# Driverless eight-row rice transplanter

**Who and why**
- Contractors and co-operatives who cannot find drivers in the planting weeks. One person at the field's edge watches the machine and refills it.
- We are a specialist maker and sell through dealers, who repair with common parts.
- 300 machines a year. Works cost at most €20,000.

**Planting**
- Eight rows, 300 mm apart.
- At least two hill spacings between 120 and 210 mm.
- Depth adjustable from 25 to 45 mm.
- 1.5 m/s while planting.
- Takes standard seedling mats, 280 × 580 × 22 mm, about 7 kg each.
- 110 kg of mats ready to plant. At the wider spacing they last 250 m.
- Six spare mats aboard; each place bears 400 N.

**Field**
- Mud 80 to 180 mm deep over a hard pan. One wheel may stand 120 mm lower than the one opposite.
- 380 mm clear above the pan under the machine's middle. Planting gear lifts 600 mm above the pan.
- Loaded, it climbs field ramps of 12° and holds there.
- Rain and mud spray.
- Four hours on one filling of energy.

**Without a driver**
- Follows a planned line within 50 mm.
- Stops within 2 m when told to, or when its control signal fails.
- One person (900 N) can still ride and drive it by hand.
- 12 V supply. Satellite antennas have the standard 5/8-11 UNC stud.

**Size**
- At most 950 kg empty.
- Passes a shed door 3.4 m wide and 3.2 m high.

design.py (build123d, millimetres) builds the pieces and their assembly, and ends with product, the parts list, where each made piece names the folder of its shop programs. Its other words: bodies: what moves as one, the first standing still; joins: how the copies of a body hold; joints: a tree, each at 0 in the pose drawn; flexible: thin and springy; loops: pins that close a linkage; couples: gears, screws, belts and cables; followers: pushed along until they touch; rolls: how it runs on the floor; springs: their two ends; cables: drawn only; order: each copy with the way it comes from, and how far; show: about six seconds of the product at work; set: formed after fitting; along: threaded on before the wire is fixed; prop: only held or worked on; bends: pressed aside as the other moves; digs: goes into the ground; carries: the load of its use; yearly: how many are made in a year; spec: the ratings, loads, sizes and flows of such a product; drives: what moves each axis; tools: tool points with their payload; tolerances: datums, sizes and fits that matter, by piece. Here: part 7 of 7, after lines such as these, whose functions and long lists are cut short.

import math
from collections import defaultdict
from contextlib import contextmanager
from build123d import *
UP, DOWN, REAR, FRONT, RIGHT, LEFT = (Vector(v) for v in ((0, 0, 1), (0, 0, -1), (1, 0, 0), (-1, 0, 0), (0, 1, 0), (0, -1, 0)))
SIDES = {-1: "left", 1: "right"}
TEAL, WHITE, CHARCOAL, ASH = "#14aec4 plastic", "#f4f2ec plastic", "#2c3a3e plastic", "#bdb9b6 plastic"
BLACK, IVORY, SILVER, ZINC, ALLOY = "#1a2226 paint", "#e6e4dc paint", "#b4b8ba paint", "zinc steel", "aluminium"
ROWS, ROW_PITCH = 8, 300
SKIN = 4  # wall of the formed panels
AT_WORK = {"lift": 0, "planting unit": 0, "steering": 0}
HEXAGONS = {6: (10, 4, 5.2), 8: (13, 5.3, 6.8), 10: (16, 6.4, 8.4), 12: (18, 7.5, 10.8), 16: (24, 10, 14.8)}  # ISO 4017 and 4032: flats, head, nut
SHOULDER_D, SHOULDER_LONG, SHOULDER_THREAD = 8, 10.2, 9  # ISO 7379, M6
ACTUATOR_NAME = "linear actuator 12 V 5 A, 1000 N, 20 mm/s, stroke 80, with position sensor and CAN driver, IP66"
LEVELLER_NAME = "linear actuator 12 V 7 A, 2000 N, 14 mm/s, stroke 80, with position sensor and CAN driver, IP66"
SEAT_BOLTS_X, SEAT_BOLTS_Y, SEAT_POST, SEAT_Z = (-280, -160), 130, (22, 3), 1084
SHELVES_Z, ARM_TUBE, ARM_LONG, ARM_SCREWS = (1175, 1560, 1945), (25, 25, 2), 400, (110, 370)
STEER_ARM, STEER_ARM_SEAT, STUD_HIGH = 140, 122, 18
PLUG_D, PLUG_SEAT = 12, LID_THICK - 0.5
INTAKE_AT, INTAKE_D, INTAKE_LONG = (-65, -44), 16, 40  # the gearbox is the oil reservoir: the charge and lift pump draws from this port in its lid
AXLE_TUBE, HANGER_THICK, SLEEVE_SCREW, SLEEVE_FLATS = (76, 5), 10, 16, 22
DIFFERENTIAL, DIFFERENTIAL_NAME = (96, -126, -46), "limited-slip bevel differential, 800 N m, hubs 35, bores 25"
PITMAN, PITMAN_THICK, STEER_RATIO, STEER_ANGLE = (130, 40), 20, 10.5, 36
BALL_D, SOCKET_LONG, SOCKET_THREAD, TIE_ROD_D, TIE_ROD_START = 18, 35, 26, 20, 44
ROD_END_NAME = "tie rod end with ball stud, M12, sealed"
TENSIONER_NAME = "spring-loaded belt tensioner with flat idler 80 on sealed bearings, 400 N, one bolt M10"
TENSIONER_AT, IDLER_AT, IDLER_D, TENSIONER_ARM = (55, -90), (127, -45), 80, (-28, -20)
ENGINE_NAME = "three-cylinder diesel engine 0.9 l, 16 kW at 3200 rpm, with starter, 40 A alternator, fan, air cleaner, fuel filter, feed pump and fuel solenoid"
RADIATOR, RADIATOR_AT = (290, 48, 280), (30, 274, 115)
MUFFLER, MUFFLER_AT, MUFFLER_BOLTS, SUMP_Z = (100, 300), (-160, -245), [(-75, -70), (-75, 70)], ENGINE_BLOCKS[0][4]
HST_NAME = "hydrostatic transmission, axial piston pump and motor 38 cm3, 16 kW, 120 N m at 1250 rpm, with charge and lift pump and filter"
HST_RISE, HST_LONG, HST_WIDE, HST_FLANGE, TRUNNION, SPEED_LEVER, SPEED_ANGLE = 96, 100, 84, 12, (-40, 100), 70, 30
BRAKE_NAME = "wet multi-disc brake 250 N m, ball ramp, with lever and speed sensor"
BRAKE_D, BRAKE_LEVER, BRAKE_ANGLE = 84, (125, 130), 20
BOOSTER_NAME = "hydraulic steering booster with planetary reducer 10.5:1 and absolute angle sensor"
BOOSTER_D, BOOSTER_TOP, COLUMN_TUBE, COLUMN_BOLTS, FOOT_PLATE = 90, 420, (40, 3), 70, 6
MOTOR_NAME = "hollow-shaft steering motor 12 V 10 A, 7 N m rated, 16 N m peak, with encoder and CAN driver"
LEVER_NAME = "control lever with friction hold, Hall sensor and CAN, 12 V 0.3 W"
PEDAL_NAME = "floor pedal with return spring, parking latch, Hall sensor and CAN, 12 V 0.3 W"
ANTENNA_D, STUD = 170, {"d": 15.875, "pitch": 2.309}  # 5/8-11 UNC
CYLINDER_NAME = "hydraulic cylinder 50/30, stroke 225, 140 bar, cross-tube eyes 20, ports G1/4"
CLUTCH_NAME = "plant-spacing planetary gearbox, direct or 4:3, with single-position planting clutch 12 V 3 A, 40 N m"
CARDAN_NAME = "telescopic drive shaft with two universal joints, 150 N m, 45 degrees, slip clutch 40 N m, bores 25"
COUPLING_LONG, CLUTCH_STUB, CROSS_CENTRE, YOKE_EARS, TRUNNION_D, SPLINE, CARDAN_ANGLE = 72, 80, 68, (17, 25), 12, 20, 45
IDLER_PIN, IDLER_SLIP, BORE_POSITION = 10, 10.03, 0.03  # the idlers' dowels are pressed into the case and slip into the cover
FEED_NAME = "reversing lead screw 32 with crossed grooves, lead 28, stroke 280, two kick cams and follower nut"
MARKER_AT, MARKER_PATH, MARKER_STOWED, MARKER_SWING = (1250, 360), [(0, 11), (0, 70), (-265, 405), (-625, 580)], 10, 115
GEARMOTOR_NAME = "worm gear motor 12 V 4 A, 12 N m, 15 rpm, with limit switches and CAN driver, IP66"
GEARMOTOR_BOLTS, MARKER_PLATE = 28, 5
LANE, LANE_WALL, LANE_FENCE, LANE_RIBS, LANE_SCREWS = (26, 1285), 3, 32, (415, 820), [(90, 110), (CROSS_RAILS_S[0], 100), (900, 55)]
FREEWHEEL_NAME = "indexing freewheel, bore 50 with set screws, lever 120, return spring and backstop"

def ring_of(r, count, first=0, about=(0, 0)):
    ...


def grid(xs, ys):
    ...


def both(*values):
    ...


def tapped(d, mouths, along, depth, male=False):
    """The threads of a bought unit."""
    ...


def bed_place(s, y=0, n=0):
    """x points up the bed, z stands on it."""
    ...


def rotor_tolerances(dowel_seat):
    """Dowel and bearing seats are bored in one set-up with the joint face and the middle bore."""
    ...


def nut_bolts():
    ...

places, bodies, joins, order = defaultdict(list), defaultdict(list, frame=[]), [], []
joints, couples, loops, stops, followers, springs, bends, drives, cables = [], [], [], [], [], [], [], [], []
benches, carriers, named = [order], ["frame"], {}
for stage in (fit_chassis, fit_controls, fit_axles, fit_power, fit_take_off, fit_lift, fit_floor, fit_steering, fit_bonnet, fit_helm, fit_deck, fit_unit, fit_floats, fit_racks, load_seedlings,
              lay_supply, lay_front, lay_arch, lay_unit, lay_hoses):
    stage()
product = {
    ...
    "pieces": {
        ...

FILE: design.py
        "Rivet nut": {"bought": "closed thin-head rivet nut M5 for a wall of 4", "material": "stainless steel", "finish": "stainless steel", "grams": 3, "set": True, "threads": tapped(5, [(0, 0, -SKIN)], DOWN, 11)},
        "Float rivet nut": {"bought": "closed flat-head rivet nut M5 for a wall of 3, sealing", "material": "stainless steel", "finish": "stainless steel", "grams": 3, "set": True, "threads": tapped(5, [(0, 0, -SKIN)], DOWN, 11)},
        "Weld nut": {"bought": "hexagon weld nut DIN 929, M12", "material": "mild steel", "finish": BLACK, "grams": 14, "threads": tapped(12, [(0, 0, 0)], UP, HEXAGONS[12][2])},
        "Shoulder screw": {"bought": "shoulder screw ISO 7379, 8 x 10, M6", "material": "steel", "finish": ZINC, "grams": 11, "threads": tapped(6, [(0, 0, 0)], DOWN, SHOULDER_THREAD, male=True)},
        "Spring pin 4x20": {"bought": "slotted spring pin ISO 8752, 4 x 20", "material": "spring steel", "finish": "blackened steel", "grams": 1.3},
        "Spring pin 6x32": {"bought": "slotted spring pin ISO 8752, 6 x 32", "material": "spring steel", "finish": "blackened steel", "grams": 4.5},
        "Key 6": {"bought": "parallel key DIN 6885 A 6 x 6 x 20, 42CrMo4 hardened and tempered", "material": "alloy steel", "finish": "steel", "grams": 5},
        "Key 8": {"bought": "parallel key DIN 6885 A 8 x 7 x 20, 42CrMo4 hardened and tempered", "material": "alloy steel", "finish": "steel", "grams": 8},
        "Key 8x28": {"bought": "parallel key DIN 6885 A 8 x 7 x 28, 42CrMo4 hardened and tempered", "material": "alloy steel", "finish": "steel", "grams": 11},
        "Key 10": {"bought": "parallel key DIN 6885 A 10 x 8 x 20, 42CrMo4 hardened and tempered", "material": "alloy steel", "finish": "steel", "grams": 11},
        "Key 10x50": {"bought": "parallel key DIN 6885 A 10 x 8 x 50, 42CrMo4 hardened and tempered", "material": "alloy steel", "finish": "steel", "grams": 30},
        "Inner ring 6901": {"bought": "BEARING 6901"},
        "Inner ring 6004": {"bought": "BEARING 6004"},
        "Inner ring 6205": {"bought": "BEARING 6205"},
        "Inner ring 6007": {"bought": "ball bearing 6007, 35 x 62 x 14", "material": "bearing steel", "finish": "steel", "grams": 55},
        "Inner ring NJ205": {"bought": "cylindrical roller bearing NJ205 E, 25 x 52 x 15", "material": "bearing steel", "finish": "steel", "grams": 45},
        "Outer ring 6901": {"bought": "BEARING 6901"},
        "Outer ring 6004": {"bought": "BEARING 6004"},
        "Outer ring 6205": {"bought": "BEARING 6205"},
        "Outer ring 6007": {"bought": "ball bearing 6007, 35 x 62 x 14", "material": "bearing steel", "finish": "steel", "grams": 100},
        "Outer ring NJ205": {"bought": "cylindrical roller bearing NJ205 E, 25 x 52 x 15", "material": "bearing steel", "finish": "steel", "grams": 95},
        "Seal 20x35": {"bought": "rotary shaft seal 20 x 35 x 7, type AS, nbr", "material": "rubber", "finish": "black rubber", "grams": 10},
        "Seal 25x40": {"bought": "rotary shaft seal 25 x 40 x 7, type AS, nbr", "material": "rubber", "finish": "black rubber", "grams": 12},
        "Seal 25x52": {"bought": "rotary shaft seal 25 x 52 x 7, type AS, nbr", "material": "rubber", "finish": "black rubber", "grams": 22},
        "Seal 28x40": {"bought": "rotary shaft seal 28 x 40 x 7, type A, nbr", "material": "rubber", "finish": "black rubber", "grams": 10},
        "Seal 35x52": {"bought": "rotary shaft seal 35 x 52 x 7, type AS, nbr", "material": "rubber", "finish": "black rubber", "grams": 18},
        "Pillow block": {"bought": "pillow block bearing UCP205, bore 25", "material": "cast iron", "finish": BLACK, "grams": 620},
        "Pillow block ring": {"bought": "pillow block bearing UCP205, bore 25", "material": "bearing steel", "finish": "steel", "grams": 130},
        "Actuator": {"bought": ACTUATOR_NAME, "material": "aluminium", "finish": ALLOY, "grams": 850},
        "Levelling actuator": {"bought": LEVELLER_NAME, "material": "aluminium", "finish": ALLOY, "grams": 850},
        "Actuator rod": {"bought": ACTUATOR_NAME, "material": "stainless steel", "finish": "chrome", "grams": 220},
        "Levelling actuator rod": {"bought": LEVELLER_NAME, "material": "stainless steel", "finish": "chrome", "grams": 220},
        "Inertial unit": {"bought": "six-axis inertial unit with compass, 12 V 1 W, CAN, IP67", "material": "aluminium", "finish": BLACK, "grams": 110},
        "Tilt sensor": {"bought": "tilt sensor 12 V 0.5 W, CAN, IP67", "material": "plastic", "finish": "black plastic", "grams": 70},
        "Float sensor": {"bought": "ultrasonic distance sensor 12 V 0.5 W, 20 to 150 mm, CAN, IP67", "material": "plastic", "finish": "black plastic", "grams": 90},
        "Main rail": {"folder": "main_rail", "material": "structural steel S355", "finish": BLACK},
        "Rail tie": {"folder": "rail_tie", "material": "structural steel S355", "finish": BLACK},
        "Bearing tie": {"folder": "bearing_tie", "material": "structural steel S355", "finish": BLACK},
        "Floor post": {"folder": "floor_post", "material": "mild steel S235", "finish": BLACK},
        "Deck post": {"folder": "deck_post", "material": "structural steel S355", "finish": BLACK},
        "Bearer": {"folder": "bearer", "material": "structural steel S355", "finish": BLACK},
        "Nose bearer": {"folder": "nose_bearer", "material": "mild steel S235", "finish": BLACK},
        "Step stringer": {"folder": "step_stringer", "material": "mild steel S235", "finish": BLACK},
        "Deck stringer": {"folder": "deck_stringer", "material": "mild steel S235", "finish": BLACK},
        "Floor joist": {"folder": "floor_joist", "material": "mild steel S235", "finish": BLACK},
        "Cross joist": {"folder": "cross_joist", "material": "mild steel S235", "finish": BLACK},
        "Nose joist": {"folder": "nose_joist", "material": "mild steel S235", "finish": BLACK},
        "Step arm": {"folder": "step_arm", "material": "mild steel S235", "finish": BLACK},
        "Deck joist": {"folder": "deck_joist", "material": "mild steel S235", "finish": BLACK},
        "Dropper": {"folder": "dropper", "material": "mild steel S235", "finish": BLACK},
        "Seat rail": {"folder": "seat_rail", "material": "mild steel S235", "finish": BLACK},
        "Seat post": {"folder": "seat_post", "material": "mild steel S235", "finish": BLACK},
        "Equipment tray": {"folder": "equipment_tray", "material": "mild steel S235", "finish": BLACK},
        "Controller tray": {"folder": "controller_tray", "material": "mild steel S235", "finish": BLACK},
        "Battery fence": {"folder": "battery_fence", "material": "mild steel S235", "finish": BLACK},
        "Valve tray": {"folder": "valve_tray", "material": "mild steel S235", "finish": BLACK},
        "Tower plate": {"folder": "tower_plate", "material": "structural steel S355", "finish": BLACK},
        "Booster bracket": {"folder": "booster_bracket", "material": "mild steel S235", "finish": BLACK},
        "Shelf post": {"folder": "shelf_post", "material": "mild steel S235", "finish": BLACK},
        "Tank shelf": {"folder": "tank_shelf", "material": "mild steel S235", "finish": BLACK},
        "Actuator post": {"folder": "actuator_post", "material": "mild steel S235", "finish": BLACK},
        "Arch": {"folder": "arch", "material": "structural steel S355", "finish": BLACK},
        "Rack post left": {"folder": "rack_post_left", "material": "structural steel S355", "finish": BLACK},
        "Rack post right": {"folder": "rack_post_right", "material": "structural steel S355", "finish": BLACK},
        "Rack rung": {"folder": "rack_rung", "material": "mild steel S235", "finish": BLACK},
        "Tray arm": {"folder": "tray_arm", "material": "mild steel S235", "finish": BLACK},
        "Antenna plate": {"folder": "antenna_plate", "material": "mild steel S235", "finish": "#9aa4a8 paint"},
        "Lamp tab": {"folder": "lamp_tab", "material": "mild steel S235", "finish": BLACK},
        "Wheel hook": {"folder": "wheel_hook", "material": "mild steel S235", "finish": BLACK},
        "Handrail left": {"folder": "handrail_left", "material": "structural steel S355", "finish": BLACK},
        "Handrail right": {"folder": "handrail_right", "material": "structural steel S355", "finish": BLACK},
        "Handrail bar": {"folder": "handrail_bar", "material": "mild steel S235", "finish": BLACK},
        "Rear rail": {"folder": "rear_rail", "material": "structural steel S355", "finish": BLACK},
        "Boarding hoop left": {"folder": "boarding_hoop_left", "material": "structural steel S355", "finish": BLACK},
        "Boarding hoop right": {"folder": "boarding_hoop_right", "material": "structural steel S355", "finish": BLACK},
        "Tread": {"folder": "tread", "material": "structural steel S355", "finish": "#b9b2a6 paint"},
        "Gearbox case": {"folder": "gearbox_case", "material": "aluminium A356", "finish": ALLOY},
        "Gearbox lid": {"folder": "gearbox_lid", "material": "aluminium A356", "finish": ALLOY},
        "Bevel case": {"folder": "bevel_case", "material": "ductile iron", "finish": BLACK},
        "Bearing cap": {"folder": "bearing_cap", "material": "structural steel S355", "finish": BLACK},
        "Rear axle case": {"folder": "rear_axle_case", "material": "ductile iron", "finish": BLACK},
        "Rear axle cap": {"folder": "rear_axle_cap", "material": "structural steel S355", "finish": BLACK},
        "Case cover": {"folder": "case_cover", "material": "mild steel S235", "finish": BLACK},
        "Knuckle left": {"folder": "knuckle_left", "material": "ductile iron", "finish": BLACK},
        "Knuckle right": {"folder": "knuckle_right", "material": "ductile iron", "finish": BLACK},
        "Knuckle lid": {"folder": "knuckle_lid", "material": "ductile iron", "finish": BLACK},
        "Final case": {"folder": "final_case", "material": "ductile iron", "finish": BLACK},
        "Final lid": {"folder": "final_lid", "material": "ductile iron", "finish": BLACK},
        "Oil plug": {"bought": "oil plug M12 with captive sealing ring", "material": "steel", "finish": ZINC, "grams": 16, "threads": tapped(PLUG_D, [(0, 0, 0)], DOWN, PLUG_SEAT, male=True)},
        "Breather plug": {"bought": "vented filler plug M12 with captive sealing ring", "material": "brass", "finish": "brass", "grams": 16, "threads": tapped(PLUG_D, [(0, 0, 0)], DOWN, PLUG_SEAT, male=True)},
        "Suction nipple": {"bought": "hose nipple M16, bore 11, with captive sealing ring and hose clip", "material": "steel", "finish": ZINC, "grams": 50, "threads": tapped(INTAKE_D, [(0, 0, 0)], DOWN, PLUG_SEAT, male=True)},
        "Axle flange": {"folder": "axle_flange", "material": "mild steel S235", "finish": BLACK},
        "Axle hanger": {"folder": "axle_hanger", "material": "mild steel S235", "finish": BLACK},
        "Front tube left": {"folder": "front_tube_left", "material": "mild steel S235", "finish": BLACK},
        "Front tube right": {"folder": "front_tube_right", "material": "mild steel S235", "finish": BLACK},
        "Rear tube left": {"folder": "rear_tube_left", "material": "mild steel S235", "finish": BLACK},
        "Rear tube right": {"folder": "rear_tube_right", "material": "mild steel S235", "finish": BLACK},
        "Input pinion": {"folder": "input_pinion", "material": "case-hardening steel 16MnCr5", "finish": "steel"},
        "Counter wheel": {"folder": "counter_wheel", "material": "case-hardening steel 16MnCr5", "finish": "steel"},
        "Counter pinion": {"folder": "counter_pinion", "material": "case-hardening steel 16MnCr5", "finish": "steel"},
        "Axle wheel": {"folder": "axle_wheel", "material": "case-hardening steel 16MnCr5", "finish": "steel"},
        "Final pinion": {"folder": "final_pinion", "material": "case-hardening steel 16MnCr5", "finish": "steel"},
        "Final wheel": {"folder": "final_wheel", "material": "case-hardening steel 16MnCr5", "finish": "steel"},
        "Mitre gear": {"bought": "mitre gear, module 4, 18 teeth, case hardened, bore 25, keyway 8", "material": "steel", "finish": "steel", "grams": 400},
        "Main mitre gear": {"bought": "mitre gear, module 5, 18 teeth, case hardened, bore 25, keyway 8", "material": "steel", "finish": "steel", "grams": 730},
        "Axle mitre gear": {"bought": "mitre gear, module 5, 18 teeth, case hardened, bore 35, keyway 10", "material": "steel", "finish": "steel", "grams": 620},
        "Kingpin pinion": {"bought": "bevel pinion, module 3.5, 14 teeth, case hardened, hub 35, bore 20, keyway 6", "material": "steel", "finish": "steel", "grams": 290},
        "Crown wheel": {"bought": "bevel wheel, module 3.5, 42 teeth, case hardened, bore 35, keyway 10", "material": "steel", "finish": "steel", "grams": 1500},
        "Differential": {"bought": DIFFERENTIAL_NAME, "material": "steel", "finish": "steel", "grams": 4600},
        "Side clutch": {"bought": "two-way overrunning clutch that frees the outer wheel in a turn, 300 N m, bores 25", "material": "steel", "finish": "steel", "grams": 1700},
        "Countershaft": {"folder": "countershaft", "material": "alloy steel 42CrMo4", "finish": "steel"},
        "Stub shaft": {"folder": "stub_shaft", "material": "alloy steel 42CrMo4", "finish": "steel"},
        "Propeller stub": {"folder": "propeller_stub", "material": "alloy steel 42CrMo4", "finish": "steel"},
        "Kingpin shaft": {"folder": "kingpin_shaft", "material": "alloy steel 42CrMo4", "finish": "steel"},
        "Half shaft left": {"folder": "half_shaft_left", "material": "alloy steel 42CrMo4", "finish": "steel"},
        "Half shaft right": {"folder": "half_shaft_right", "material": "alloy steel 42CrMo4", "finish": "steel"},
        "Side shaft left": {"folder": "side_shaft_left", "material": "alloy steel 42CrMo4", "finish": "steel"},
        "Side shaft right": {"folder": "side_shaft_right", "material": "alloy steel 42CrMo4", "finish": "steel"},
        "Centre shaft": {"folder": "centre_shaft", "material": "alloy steel 42CrMo4", "finish": "steel"},
        "Front wheel shaft": {"folder": "front_wheel_shaft", "material": "alloy steel 42CrMo4", "finish": "steel"},
        "Rear wheel shaft": {"folder": "rear_wheel_shaft", "material": "alloy steel 42CrMo4", "finish": "steel"},
        "Circlip": {"bought": "internal circlip DIN 472, 52 x 2", "material": "spring steel", "finish": "blackened steel", "grams": 8, "flexible": True},
        "Axle spacer": {"folder": "axle_spacer", "material": "mild steel S235", "finish": "steel"},
        "Final spacer": {"folder": "final_spacer", "material": "mild steel S235", "finish": "steel"},
        "Journal bush": {"bought": "flanged wrapped bronze bush 70 x 75 x 58, with cross hole", "material": "bronze", "finish": "bronze", "grams": 330},
        "Shaft sleeve": {"folder": "shaft_sleeve", "material": "structural steel S355", "finish": BLACK},
        "Propeller tube": {"folder": "propeller_tube", "material": "mild steel S235", "finish": BLACK},
        "Wheel hub": {"folder": "wheel_hub", "material": "structural steel S355", "finish": BLACK},
        "End washer": {"folder": "end_washer", "material": "structural steel S355", "finish": ZINC},
        "Front rim": {"folder": "front_rim", "material": "mild steel S235", "finish": BLACK},
        "Rear rim": {"folder": "rear_rim", "material": "mild steel S235", "finish": BLACK},
        "Front spoke": {"folder": "front_spoke", "material": "structural steel S355", "finish": BLACK},
        "Rear spoke": {"folder": "rear_spoke", "material": "structural steel S355", "finish": BLACK},
        "Front gusset": {"folder": "front_gusset", "material": "mild steel S235", "finish": BLACK},
        "Rear gusset": {"folder": "rear_gusset", "material": "mild steel S235", "finish": BLACK},
        "Front tyre": {"folder": "front_tyre", "material": "rubber NR", "finish": "black rubber"},
        "Rear tyre": {"folder": "rear_tyre", "material": "rubber NR", "finish": "black rubber"},
        "Pitman arm": {"folder": "pitman_arm", "material": "structural steel S355", "finish": BLACK},
        "Tie rod": {"folder": "tie_rod", "material": "steel C45", "finish": ZINC},
        "Rod end socket": {"bought": ROD_END_NAME, "material": "steel", "finish": ZINC, "grams": 110, "threads": tapped(12, [(SOCKET_LONG, 0, 0)], REAR, SOCKET_THREAD, male=True)},
        "Rod end stud": {"bought": ROD_END_NAME, "material": "steel", "finish": ZINC, "grams": 50, "threads": tapped(12, [(0, 0, -STUD_HIGH)], DOWN, 16, male=True)},

        "Engine": {"bought": ENGINE_NAME, "material": "cast iron", "finish": "#4a5054 paint", "grams": 82000, "threads": tapped(8, [(*p, SUMP_Z) for p in MUFFLER_BOLTS], UP, 20) + tapped(8, [(RADIATOR_AT[0] + x, 170, -70) for x in both(55)], LEFT, 20) + tapped(10, [(TENSIONER_AT[0], -235, TENSIONER_AT[1])], RIGHT, 22)},
        "Crankshaft": {"bought": ENGINE_NAME, "material": "steel", "finish": "steel", "grams": 700},
        "Engine mount": {"bought": "rubber mount ring 50 x 11 x 18, 55 Shore A", "material": "rubber", "finish": "black rubber", "grams": 45},
        "Radiator": {"bought": "radiator 290 x 280 with cap and foot, 14 kW", "material": "aluminium", "finish": BLACK, "grams": 6500},
        "Muffler": {"bought": "muffler 100 x 300 with bracket and tail pipe", "material": "steel", "finish": "#5a5048 paint", "grams": 3800},
        "Engine pulley": {"folder": "engine_pulley", "material": "cast iron", "finish": "blackened steel"},
        "Pump pulley": {"folder": "pump_pulley", "material": "cast iron", "finish": "blackened steel"},
        "Drive belt": {"bought": "cogged aramid V-belt XPB 1000, 16.3 x 13, for a back idler", "material": "rubber", "finish": "black rubber", "grams": 185},
        "Tensioner": {"bought": TENSIONER_NAME, "material": "steel", "finish": ZINC, "grams": 650},
        "Tensioner idler": {"bought": TENSIONER_NAME, "material": "steel", "finish": ZINC, "grams": 350},
        "Hydrostat": {"bought": HST_NAME, "material": "aluminium", "finish": ALLOY, "grams": 13500},
        "Hydrostat input": {"bought": HST_NAME, "material": "steel", "finish": "steel", "grams": 350},
        "Hydrostat output": {"bought": HST_NAME, "material": "steel", "finish": "steel", "grams": 280},
        "Trunnion lever": {"bought": HST_NAME, "material": "steel", "finish": ZINC, "grams": 150, "threads": tapped(6, [(SPEED_LEVER, 0, 0)], DOWN, SHOULDER_THREAD + 1)},
        "Brake": {"bought": BRAKE_NAME, "material": "cast iron", "finish": BLACK, "grams": 1200},
        "Brake discs": {"bought": BRAKE_NAME, "material": "steel", "finish": "steel", "grams": 500},
        "Brake lever": {"bought": BRAKE_NAME, "material": "steel", "finish": ZINC, "grams": 190, "threads": tapped(6, [(BRAKE_LEVER[0], 0, 0)], DOWN, SHOULDER_THREAD + 1)},
        "Fuel tank": {"folder": "fuel_tank", "material": "HDPE", "finish": "black plastic"},
        "Fuel cap": {"bought": "push-on vented fuel cap for a neck of 50", "material": "rubber", "finish": "black rubber", "grams": 45},
        "Tank strap": {"folder": "tank_strap", "material": "mild steel S235", "finish": ZINC},
        "Battery strap": {"folder": "battery_strap", "material": "mild steel S235", "finish": ZINC},
        "Tie bolt": {"bought": "ROD M6x230"},
        "Battery": {"bought": "starter battery 12 V 45 Ah, 238 x 129 x 225", "material": "lead and PP", "finish": "black plastic", "grams": 12500},
        "Booster": {"bought": BOOSTER_NAME, "material": "cast iron", "finish": BLACK, "grams": 6200, "threads": tapped(8, [(0, y, BOOSTER_TOP) for y in both(COLUMN_BOLTS / 2)], DOWN, 16)},
        "Booster output": {"bought": BOOSTER_NAME, "material": "steel", "finish": "steel", "grams": 2400, "threads": tapped(12, [(0, 0, 1 - STUD_HIGH - PITMAN_THICK)], UP, 26)},
        "Booster input": {"bought": BOOSTER_NAME, "material": "steel", "finish": "steel", "grams": 600},
        "Column shaft": {"folder": "column_shaft", "material": "steel C45", "finish": ZINC},
        "Column foot": {"folder": "column_foot", "material": "mild steel S235", "finish": BLACK},
        "Column tube": {"folder": "column_tube", "material": "mild steel S235", "finish": BLACK},
        "Dash plate": {"folder": "dash_plate", "material": "mild steel S235", "finish": BLACK},
        "Steering motor": {"bought": MOTOR_NAME, "material": "aluminium", "finish": BLACK, "grams": 3600},
        "Steering rotor": {"bought": MOTOR_NAME, "material": "steel", "finish": "steel", "grams": 900},
        "Steering wheel": {"bought": "three-spoke steering wheel 400, bore 20, keyway 6", "material": "polyurethane on steel", "finish": "#22343e plastic", "grams": 1500},
        "Spare steering wheel": {"bought": "three-spoke steering wheel 400, grey, bore 20, keyway 6", "material": "polyurethane on steel", "finish": ASH, "grams": 1500},
        "Floor": {"folder": "floor", "material": "ASA", "finish": WHITE},
        "Floor mat": {"folder": "floor_mat", "material": "rubber EPDM", "finish": "#8d8f8c rubber"},
        "Bonnet": {"folder": "bonnet", "material": "PP", "finish": TEAL},
        "Grille": {"folder": "grille", "material": "ABS", "finish": CHARCOAL},
        "Headlamp": {"bought": "LED headlamp 12 V 10 W, 84 x 56, IP67", "material": "plastic", "finish": "chrome", "grams": 160, "threads": tapped(6, [(0, 0, 0)], UP, 12)},
        "Console": {"folder": "console", "material": "ASA", "finish": CHARCOAL},
        "Dash": {"folder": "dash", "material": "ASA", "finish": "#3d5a62 plastic"},
        "Dash panel": {"folder": "dash_panel", "material": "ABS", "finish": ASH},
        "Monitor": {"bought": "instrument cluster with key switch, warning lamps and buzzer, 12 V 3 W, CAN", "material": "plastic", "finish": CHARCOAL, "grams": 420},
        "Deck": {"folder": "deck", "material": "ASA", "finish": WHITE},
        "Battery hatch": {"folder": "battery_hatch", "material": "ASA", "finish": TEAL},
        "Seat cowl": {"folder": "seat_cowl", "material": "ASA", "finish": TEAL},
        "Cowl buffer": {"bought": "rubber sleeve 23 x 34 x 42, EPDM, 50 Shore A", "material": "rubber EPDM", "finish": "black rubber", "grams": 24},
        "Seat": {"bought": "pan seat with vinyl cushions, 440 wide, four M8 threads", "material": "foam and vinyl on steel", "finish": "#3a4446 plastic", "grams": 7500, "threads": tapped(8, [(*p, 0) for p in grid(SEAT_BOLTS_X, both(SEAT_BOLTS_Y))], UP, 16)},
        "Lever base": {"bought": LEVER_NAME, "material": "plastic", "finish": "black plastic", "grams": 90},
        "Pedal base": {"bought": PEDAL_NAME, "material": "steel", "finish": BLACK, "grams": 250},
        "Shift lever": {"bought": LEVER_NAME, "material": "steel", "finish": "black plastic", "grams": 300},
        "Cowl lever": {"bought": LEVER_NAME, "material": "steel", "finish": "black plastic", "grams": 110},
        "Brake pedal": {"bought": PEDAL_NAME, "material": "steel", "finish": BLACK, "grams": 450},
        "Side step": {"folder": "side_step", "material": "PP", "finish": "#0c8fae plastic"},
        "Rack tray": {"folder": "rack_tray", "material": "PP", "finish": "#3cc0d4 plastic"},
        "Centre marker": {"folder": "centre_marker", "material": "mild steel S235", "finish": BLACK},
        "Marker tip": {"folder": "marker_tip", "material": "PA12", "finish": "#e2484c plastic"},
        "Antenna": {"bought": "multi-band GNSS antenna, 5 V 0.3 W, TNC, stud 5/8-11 UNC", "material": "plastic", "finish": WHITE, "grams": 520, "threads": [{"male": True, **STUD, "from": [0, 0, 0], "to": [0, 0, -22]}]},
        "Antenna nut": {"bought": "hexagon nut 5/8-11 UNC", "material": "steel", "finish": ZINC, "grams": 33, "threads": [{"male": False, **STUD, "from": [0, 0, 0], "to": [0, 0, 14]}]},
        "Radio": {"bought": "RTK correction and remote-control radio with 4G, 12 V 6 W, IP67, socket 5/8-11 UNC", "material": "plastic", "finish": WHITE, "grams": 1100, "threads": [{"male": False, **STUD, "from": [0, 0, 0], "to": [0, 0, 22]}]},
        "Display": {"bought": "touch display and navigation computer, 12 inch, 12 V 15 W, CAN, IP65, with bracket", "material": "plastic", "finish": "#1b2a2e plastic", "grams": 2100, "threads": tapped(8, [(0, 0, 0)], DOWN, 20)},
        "Stop button": {"bought": "emergency stop station, red mushroom 40, two NC contacts 10 A, IP66", "material": "plastic", "finish": "#d8382e plastic", "grams": 130},
        "Work lamp": {"bought": "LED work lamp 12 V 18 W, IP67, foot M8", "material": "aluminium", "finish": "#5d6a6c paint", "grams": 480, "threads": tapped(8, [(0, 0, 0)], UP, 20)},
        "Link bar": {"folder": "link_bar", "material": "structural steel S355", "finish": BLACK},
        "Link eye": {"folder": "link_eye", "material": "structural steel S355", "finish": BLACK},
        "Link bush": {"bought": "wrapped bronze bush 20 x 23 x 40 with grease pockets", "material": "bronze", "finish": "bronze", "grams": 34},
        "Link tie": {"folder": "link_tie", "material": "mild steel S235", "finish": BLACK},
        "Link pin": {"folder": "link_pin", "material": "alloy steel 42CrMo4", "finish": ZINC},
        "Mast plate": {"folder": "mast_plate", "material": "structural steel S355", "finish": BLACK},
        "Mast tab": {"folder": "mast_tab", "material": "mild steel S235", "finish": BLACK},
        "Roll housing": {"folder": "roll_housing", "material": "structural steel S355", "finish": BLACK},
        "Lift cylinder": {"bought": CYLINDER_NAME, "material": "steel", "finish": BLACK, "grams": 4550},
        "Lift piston": {"bought": CYLINDER_NAME, "material": "steel", "finish": "chrome", "grams": 3000},
        "Lift valve": {"bought": "proportional lift valve block 12 V 2 A with relief, hydraulic lock and ports G1/4", "material": "aluminium", "finish": ALLOY, "grams": 1900},
        "Take-off shaft": {"folder": "take_off_shaft", "material": "structural steel S355", "finish": BLACK},
        "Take-off coupling": {"folder": "take_off_coupling", "material": "structural steel S355", "finish": BLACK},
        "Clutch field": {"bought": CLUTCH_NAME, "material": "steel", "finish": BLACK, "grams": 560},
        "Clutch rotor": {"bought": CLUTCH_NAME, "material": "steel", "finish": "steel", "grams": 560},
        "Clutch armature": {"bought": CLUTCH_NAME, "material": "steel", "finish": "steel", "grams": 620},
        "Cardan yoke": {"bought": CARDAN_NAME, "material": "steel", "finish": BLACK, "grams": 400, "threads": tapped(8, [(-21, 0, SLEEVE_SCREW - CROSS_CENTRE)], REAR, 9)},
        "Cardan cross": {"bought": CARDAN_NAME, "material": "steel", "finish": "steel", "grams": 110},
        "Cardan tube": {"bought": CARDAN_NAME, "material": "steel", "finish": BLACK, "grams": 1900},
        "Cardan spline": {"bought": CARDAN_NAME, "material": "steel", "finish": "steel", "grams": 1300},
        "Chain case half": {"folder": "chain_case_half", "material": "aluminium A380", "finish": ALLOY},
        "Sprocket": {"bought": "sprocket 06B-1 with hub, 13 teeth, hardened, bore 20, keyway 6", "material": "steel", "finish": "steel", "grams": 75},
        "Sprocket spacer": {"folder": "sprocket_spacer", "material": "mild steel S235", "finish": "steel"},
        "Chain": {"bought": "roller chain 06B-1, simplex, 78 pitches", "material": "steel", "finish": "blackened steel", "grams": 260},
        "Cross stub": {"folder": "cross_stub", "material": "steel C45", "finish": "steel"},
        "Rotor shaft": {"folder": "rotor_shaft", "material": "steel C45", "finish": "steel"},
        "Outer drive tube": {"folder": "outer_drive_tube", "material": "structural steel S355", "finish": ZINC},
        "Short drive tube": {"folder": "short_drive_tube", "material": "structural steel S355", "finish": ZINC},
        "Middle drive tube": {"folder": "middle_drive_tube", "material": "structural steel S355", "finish": ZINC},
        "Rotor case": {"folder": "rotor_case", "material": "aluminium A380", "finish": ALLOY},
        "Rotor cover": {"folder": "rotor_cover", "material": "aluminium A380", "finish": ALLOY},
        "Sun gear": {"folder": "sun_gear", "material": "sintered steel", "finish": "steel"},
        "Idler gear": {"folder": "idler_gear", "material": "sintered steel", "finish": "steel"},
        "Planet gear": {"folder": "planet_gear", "material": "sintered steel", "finish": "steel"},
        "Sun carrier": {"folder": "sun_carrier", "material": "steel C45", "finish": "steel"},
        "Planet shaft": {"folder": "planet_shaft", "material": "steel C45", "finish": "steel"},
        "Cam left": {"folder": "cam_left", "material": "sintered steel", "finish": "steel"},
        "Cam right": {"folder": "cam_right", "material": "sintered steel", "finish": "steel"},
        "Planting arm left": {"folder": "planting_arm_left", "material": "aluminium A380", "finish": ALLOY},
        "Planting arm right": {"folder": "planting_arm_right", "material": "aluminium A380", "finish": ALLOY},
        "Arm cover": {"folder": "arm_cover", "material": "mild steel S235", "finish": ZINC},
        "Arm seal": {"bought": "rotary shaft seal 18 x 24 x 4, nbr", "material": "rubber", "finish": "black rubber", "grams": 1},
        "Rod seal": {"bought": "ORING 7x1.5"},
        "Pusher cushion": {"bought": "buffer pad 9 x 12 x 5, polyurethane, 90 Shore A", "material": "polyurethane rubber", "finish": "black rubber", "grams": 0.7},
        "Fork": {"folder": "fork", "material": "sintered steel", "finish": "steel"},
        "Push rod": {"folder": "push_rod", "material": "stainless steel 420", "finish": "steel"},
        "Pusher": {"folder": "pusher", "material": "sintered steel", "finish": "steel"},
        "Push spring": {"folder": "push_spring", "material": "spring steel", "finish": "steel"},
        "Claw": {"folder": "claw", "material": "stainless steel 420", "finish": "steel"},
        "Beam": {"folder": "beam", "material": "structural steel S355", "finish": IVORY},
        "Case bracket": {"folder": "case_bracket", "material": "mild steel S235", "finish": IVORY},
        "Case stay": {"folder": "case_stay", "material": "mild steel S235", "finish": IVORY},
        "Cheek": {"folder": "cheek", "material": "mild steel S235", "finish": IVORY},
        "Pillow seat": {"folder": "pillow_seat", "material": "mild steel S235", "finish": IVORY},
        "Platform post": {"folder": "platform_post", "material": "mild steel S235", "finish": IVORY},
        "Post shoe": {"folder": "post_shoe", "material": "acetal (POM)", "finish": "white plastic"},
        "Level bar": {"folder": "level_bar", "material": "structural steel S355", "finish": IVORY},
        "Balance spring": {"bought": "tension spring with eyes, wire 3, 26 outside, free length 340, 0.8 N/mm", "material": "spring steel", "finish": ZINC, "grams": 390},
        "Input shaft": {"folder": "input_shaft", "material": "alloy steel 42CrMo4", "finish": "steel"},
        "Feed screw": {"bought": FEED_NAME, "material": "steel", "finish": "steel", "grams": 2500},
        "Feed nut": {"bought": FEED_NAME, "material": "bronze", "finish": "bronze", "grams": 520, "threads": tapped(8, [(*p, 0) for p in nut_bolts()], DOWN, 10)},
        "Guide rail left": {"folder": "guide_rail_left", "material": "aluminium 6063-T6", "finish": ALLOY},
        "Guide rail right": {"folder": "guide_rail_right", "material": "aluminium 6063-T6", "finish": ALLOY},
        "Float": {"folder": "float", "material": "HDPE", "finish": "#d9d2c0 plastic"},
        "Side float": {"folder": "side_float", "material": "HDPE", "finish": "#d9d2c0 plastic"},
        "Float lug": {"folder": "float_lug", "material": "mild steel S235", "finish": ZINC},
        "Float spacer": {"folder": "float_spacer", "material": "acetal (POM)", "finish": "white plastic"},
        "Depth pipe": {"folder": "depth_pipe", "material": "structural steel S355", "finish": IVORY},
        "Float arm": {"folder": "float_arm", "material": "mild steel S235", "finish": IVORY},
        "Depth lever": {"folder": "depth_lever", "material": "mild steel S235", "finish": IVORY},
        "Guard": {"folder": "guard", "material": "structural steel S355", "finish": "#f0eee8 paint"},
        "Tube plug": {"bought": "ribbed end plug for a tube 25 x 3", "material": "PE", "finish": "black plastic", "grams": 3},
        "Marker plate": {"folder": "marker_plate", "material": "mild steel S235", "finish": IVORY},
        "Marker motor": {"bought": GEARMOTOR_NAME, "material": "aluminium", "finish": ALLOY, "grams": 1150, "threads": tapped(6, [(*p, 0) for p in ring_of(GEARMOTOR_BOLTS, 3, 270)], DOWN, 12)},
        "Marker spindle": {"bought": GEARMOTOR_NAME, "material": "steel", "finish": "steel", "grams": 55},
        "Marker hub": {"folder": "marker_hub", "material": "mild steel S235", "finish": ZINC},
        "Marker arm": {"folder": "marker_arm", "material": "structural steel S355", "finish": ZINC},
        "Marker shoe": {"folder": "marker_shoe", "material": "mild steel S235", "finish": ZINC},
        "Lane": {"folder": "lane", "material": "PP", "finish": WHITE},
        "Extension": {"folder": "extension", "material": "PP", "finish": TEAL},
        "Cross rail": {"folder": "cross_rail", "material": "aluminium 6063-T6", "finish": ALLOY},
        "Lane rail": {"folder": "lane_rail", "material": "aluminium 6063-T6", "finish": ALLOY},
        "Top rail": {"folder": "top_rail", "material": "aluminium 6063-T6", "finish": ALLOY},
        "Shoe channel": {"folder": "shoe_channel", "material": "aluminium 6063-T6", "finish": ALLOY},
        "Slider": {"folder": "slider", "material": "aluminium 6063-T6", "finish": ALLOY},
        "Platform rib": {"folder": "platform_rib", "material": "aluminium 5052-H32", "finish": ALLOY},
        "Nut arm": {"folder": "nut_arm", "material": "aluminium 5052-H32", "finish": ALLOY},
        "Nut arm stay": {"folder": "nut_arm_stay", "material": "aluminium 6063-T6", "finish": ALLOY},
        "Side plate": {"folder": "side_plate", "material": "aluminium 5052-H32", "finish": ALLOY},
        "Side cover left": {"folder": "side_cover_left", "material": "ASA", "finish": TEAL},
        "Side cover right": {"folder": "side_cover_right", "material": "ASA", "finish": TEAL},
        "Feed roller": {"folder": "feed_roller", "material": "stainless steel 304", "finish": "stainless steel"},
        "Roller bush": {"folder": "roller_bush", "material": "acetal (POM)", "finish": "white plastic"},
        "Roller stay": {"folder": "roller_stay", "material": "acetal (POM)", "finish": "white plastic"},
        "Feed belt": {"bought": "endless cleated rubber belt 70 x 3, inside length 576, fitted 3 % stretched", "material": "rubber", "finish": "black rubber", "grams": 165},
        "Freewheel hub": {"bought": FREEWHEEL_NAME, "material": "steel", "finish": "steel", "grams": 45},
        "Feed lever": {"bought": FREEWHEEL_NAME, "material": "steel", "finish": ZINC, "grams": 150},
        "Press rod": {"folder": "press_rod", "material": "mild steel S235", "finish": SILVER},
        "Press wire": {"folder": "press_wire", "material": "mild steel S235", "finish": SILVER},
        "Lamp stalk left": {"folder": "lamp_stalk_left", "material": "structural steel S355", "finish": BLACK},
        "Lamp stalk right": {"folder": "lamp_stalk_right", "material": "structural steel S355", "finish": BLACK},
        "Seedling mat": {"bought": "rice seedling mat, 280 wide, part used", "material": "felt of roots, with leaves", "finish": "#a9bb1e plastic", "grams": 3200, "prop": True},
        "Controller board": {"folder": "controller_board", "material": "FR4", "finish": "green plastic"},
        "Board spacer": {"bought": "nylon spacer 3.2 x 6 x 6", "material": "PA6", "finish": "white plastic", "grams": 0.2},
        "Controller cover": {"folder": "controller_cover", "material": "ASA", "finish": CHARCOAL},
        "Grommet": {"bought": "cable grommet 10 for a hole of 16 in a wall of 4", "material": "rubber", "finish": "black rubber", "grams": 2},
        "Fuse box": {"bought": "sealed fuse and relay box 12 V 60 A with stop relay, lamp relay and CAN distributor", "material": "plastic", "finish": "black plastic", "grams": 520},
        "Junction box": {"bought": "sealed eight-way junction box for 12 V 30 A and CAN", "material": "plastic", "finish": "black plastic", "grams": 260},
        "Receiver": {"bought": "dual-antenna RTK GNSS receiver 12 V 4 W, 10 Hz, CAN, two TNC, IP67", "material": "aluminium", "finish": ALLOY, "grams": 560},
    },
    "bodies": bodies,
    "joins": joins,
    "joints": joints,
    "couples": couples,
    "loops": loops,
    "followers": followers,
    "springs": springs,
    "bends": bends,
    "drives": drives,
    "rolls": {"along": list(FRONT), "wheels": [[f"rear wheel {side}", named[f"rear wheel {side} tyre"]] for side in SIDES.values()], "driven_by": "rear wheel left"},  # the front wheels roll too, geared to these
    "tools": [{"on": "Lane-4", "at": list(bed_place(sum(LANE) / 2).position), "payload_kg": 110}],  # sixteen mats
    "carries": [{"on": ["Seat-1"], "newtons": 900}, {"on": [f"Rack tray-{k + 1}" for k in range(2 * len(SHELVES_Z))], "newtons": 400}],
    "digs": [f"{piece}-{k + 1}" for piece in ("Claw", "Pusher") for k in range(2 * ROWS)],
    # Rails. Battery 12 V 45 Ah with a 40 A alternator: starter 200 A by two 25 mm2 leads; fuse box 60 A by two 10 mm2 leads.
    #   12 V keyed, 10 A: display, radio, receiver, inertial unit, monitor, levers, pedal, steering, tilt and float sensors, each by a four-core lead with CAN.
    #   12 V keyed, 15 A, ahead of the stop relay: brake and speed actuators, 5 A each, through the front loom. When the controller's CAN heartbeat
    #     ends, their own drivers apply the brake and set the hydrostat to neutral.
    #   12 V behind the stop relay, 45 A: steering motor 10 A (25 peak), leveller 7 A, two marker motors 4 A, each with its own CAN driver;
    #     fuel solenoid 1 A; controller 7 A, whose three MOSFETs switch the lift valve's coils (2 A each) and the planting clutch (3 A).
    #   12 V behind the lamp relay, 8 A: two headlamps and four work lamps.
    #   5 V, 0.1 A, from the controller's regulator: processor and CAN transceiver. 5 V from the receiver: the antennas, through their coaxial leads.
    # The stop button's normally closed contacts hold the stop relay, so it cuts fuel, the controller and all other drives, and the brake goes on.
    # The front loom feeds the box under the tank, with the brake's speed sensor; the rear loom follows the top link to the box on the beam. The fan is the engine's.
    "cables": cables,
    "order": order,
    "tolerances": {"Rotor case": rotor_tolerances(IDLER_PIN), "Rotor cover": rotor_tolerances(IDLER_SLIP)},
    "spec": {"grams": 850000, "volts": 12},
    "show": [
        {"move": {**AT_WORK, "speed lever": 25, "shift lever": 20, "marker left": MARKER_SWING}, "seconds": 1},
        {"move": {**AT_WORK, "crankshaft": 2160, "rear wheel left": 90}, "seconds": 3, "steady": True},
        {"move": {**AT_WORK, "planting unit": 4, "mat feed": 30}, "seconds": 0.5},
        {"move": {**AT_WORK, "lift": 45, "marker left": 0}, "seconds": 1.5},
        {"move": {**AT_WORK, "lift": 45, "steering": 360, "marker right": MARKER_SWING, "speed lever": 0, "shift lever": 0}, "seconds": 1.5},
    ],
}
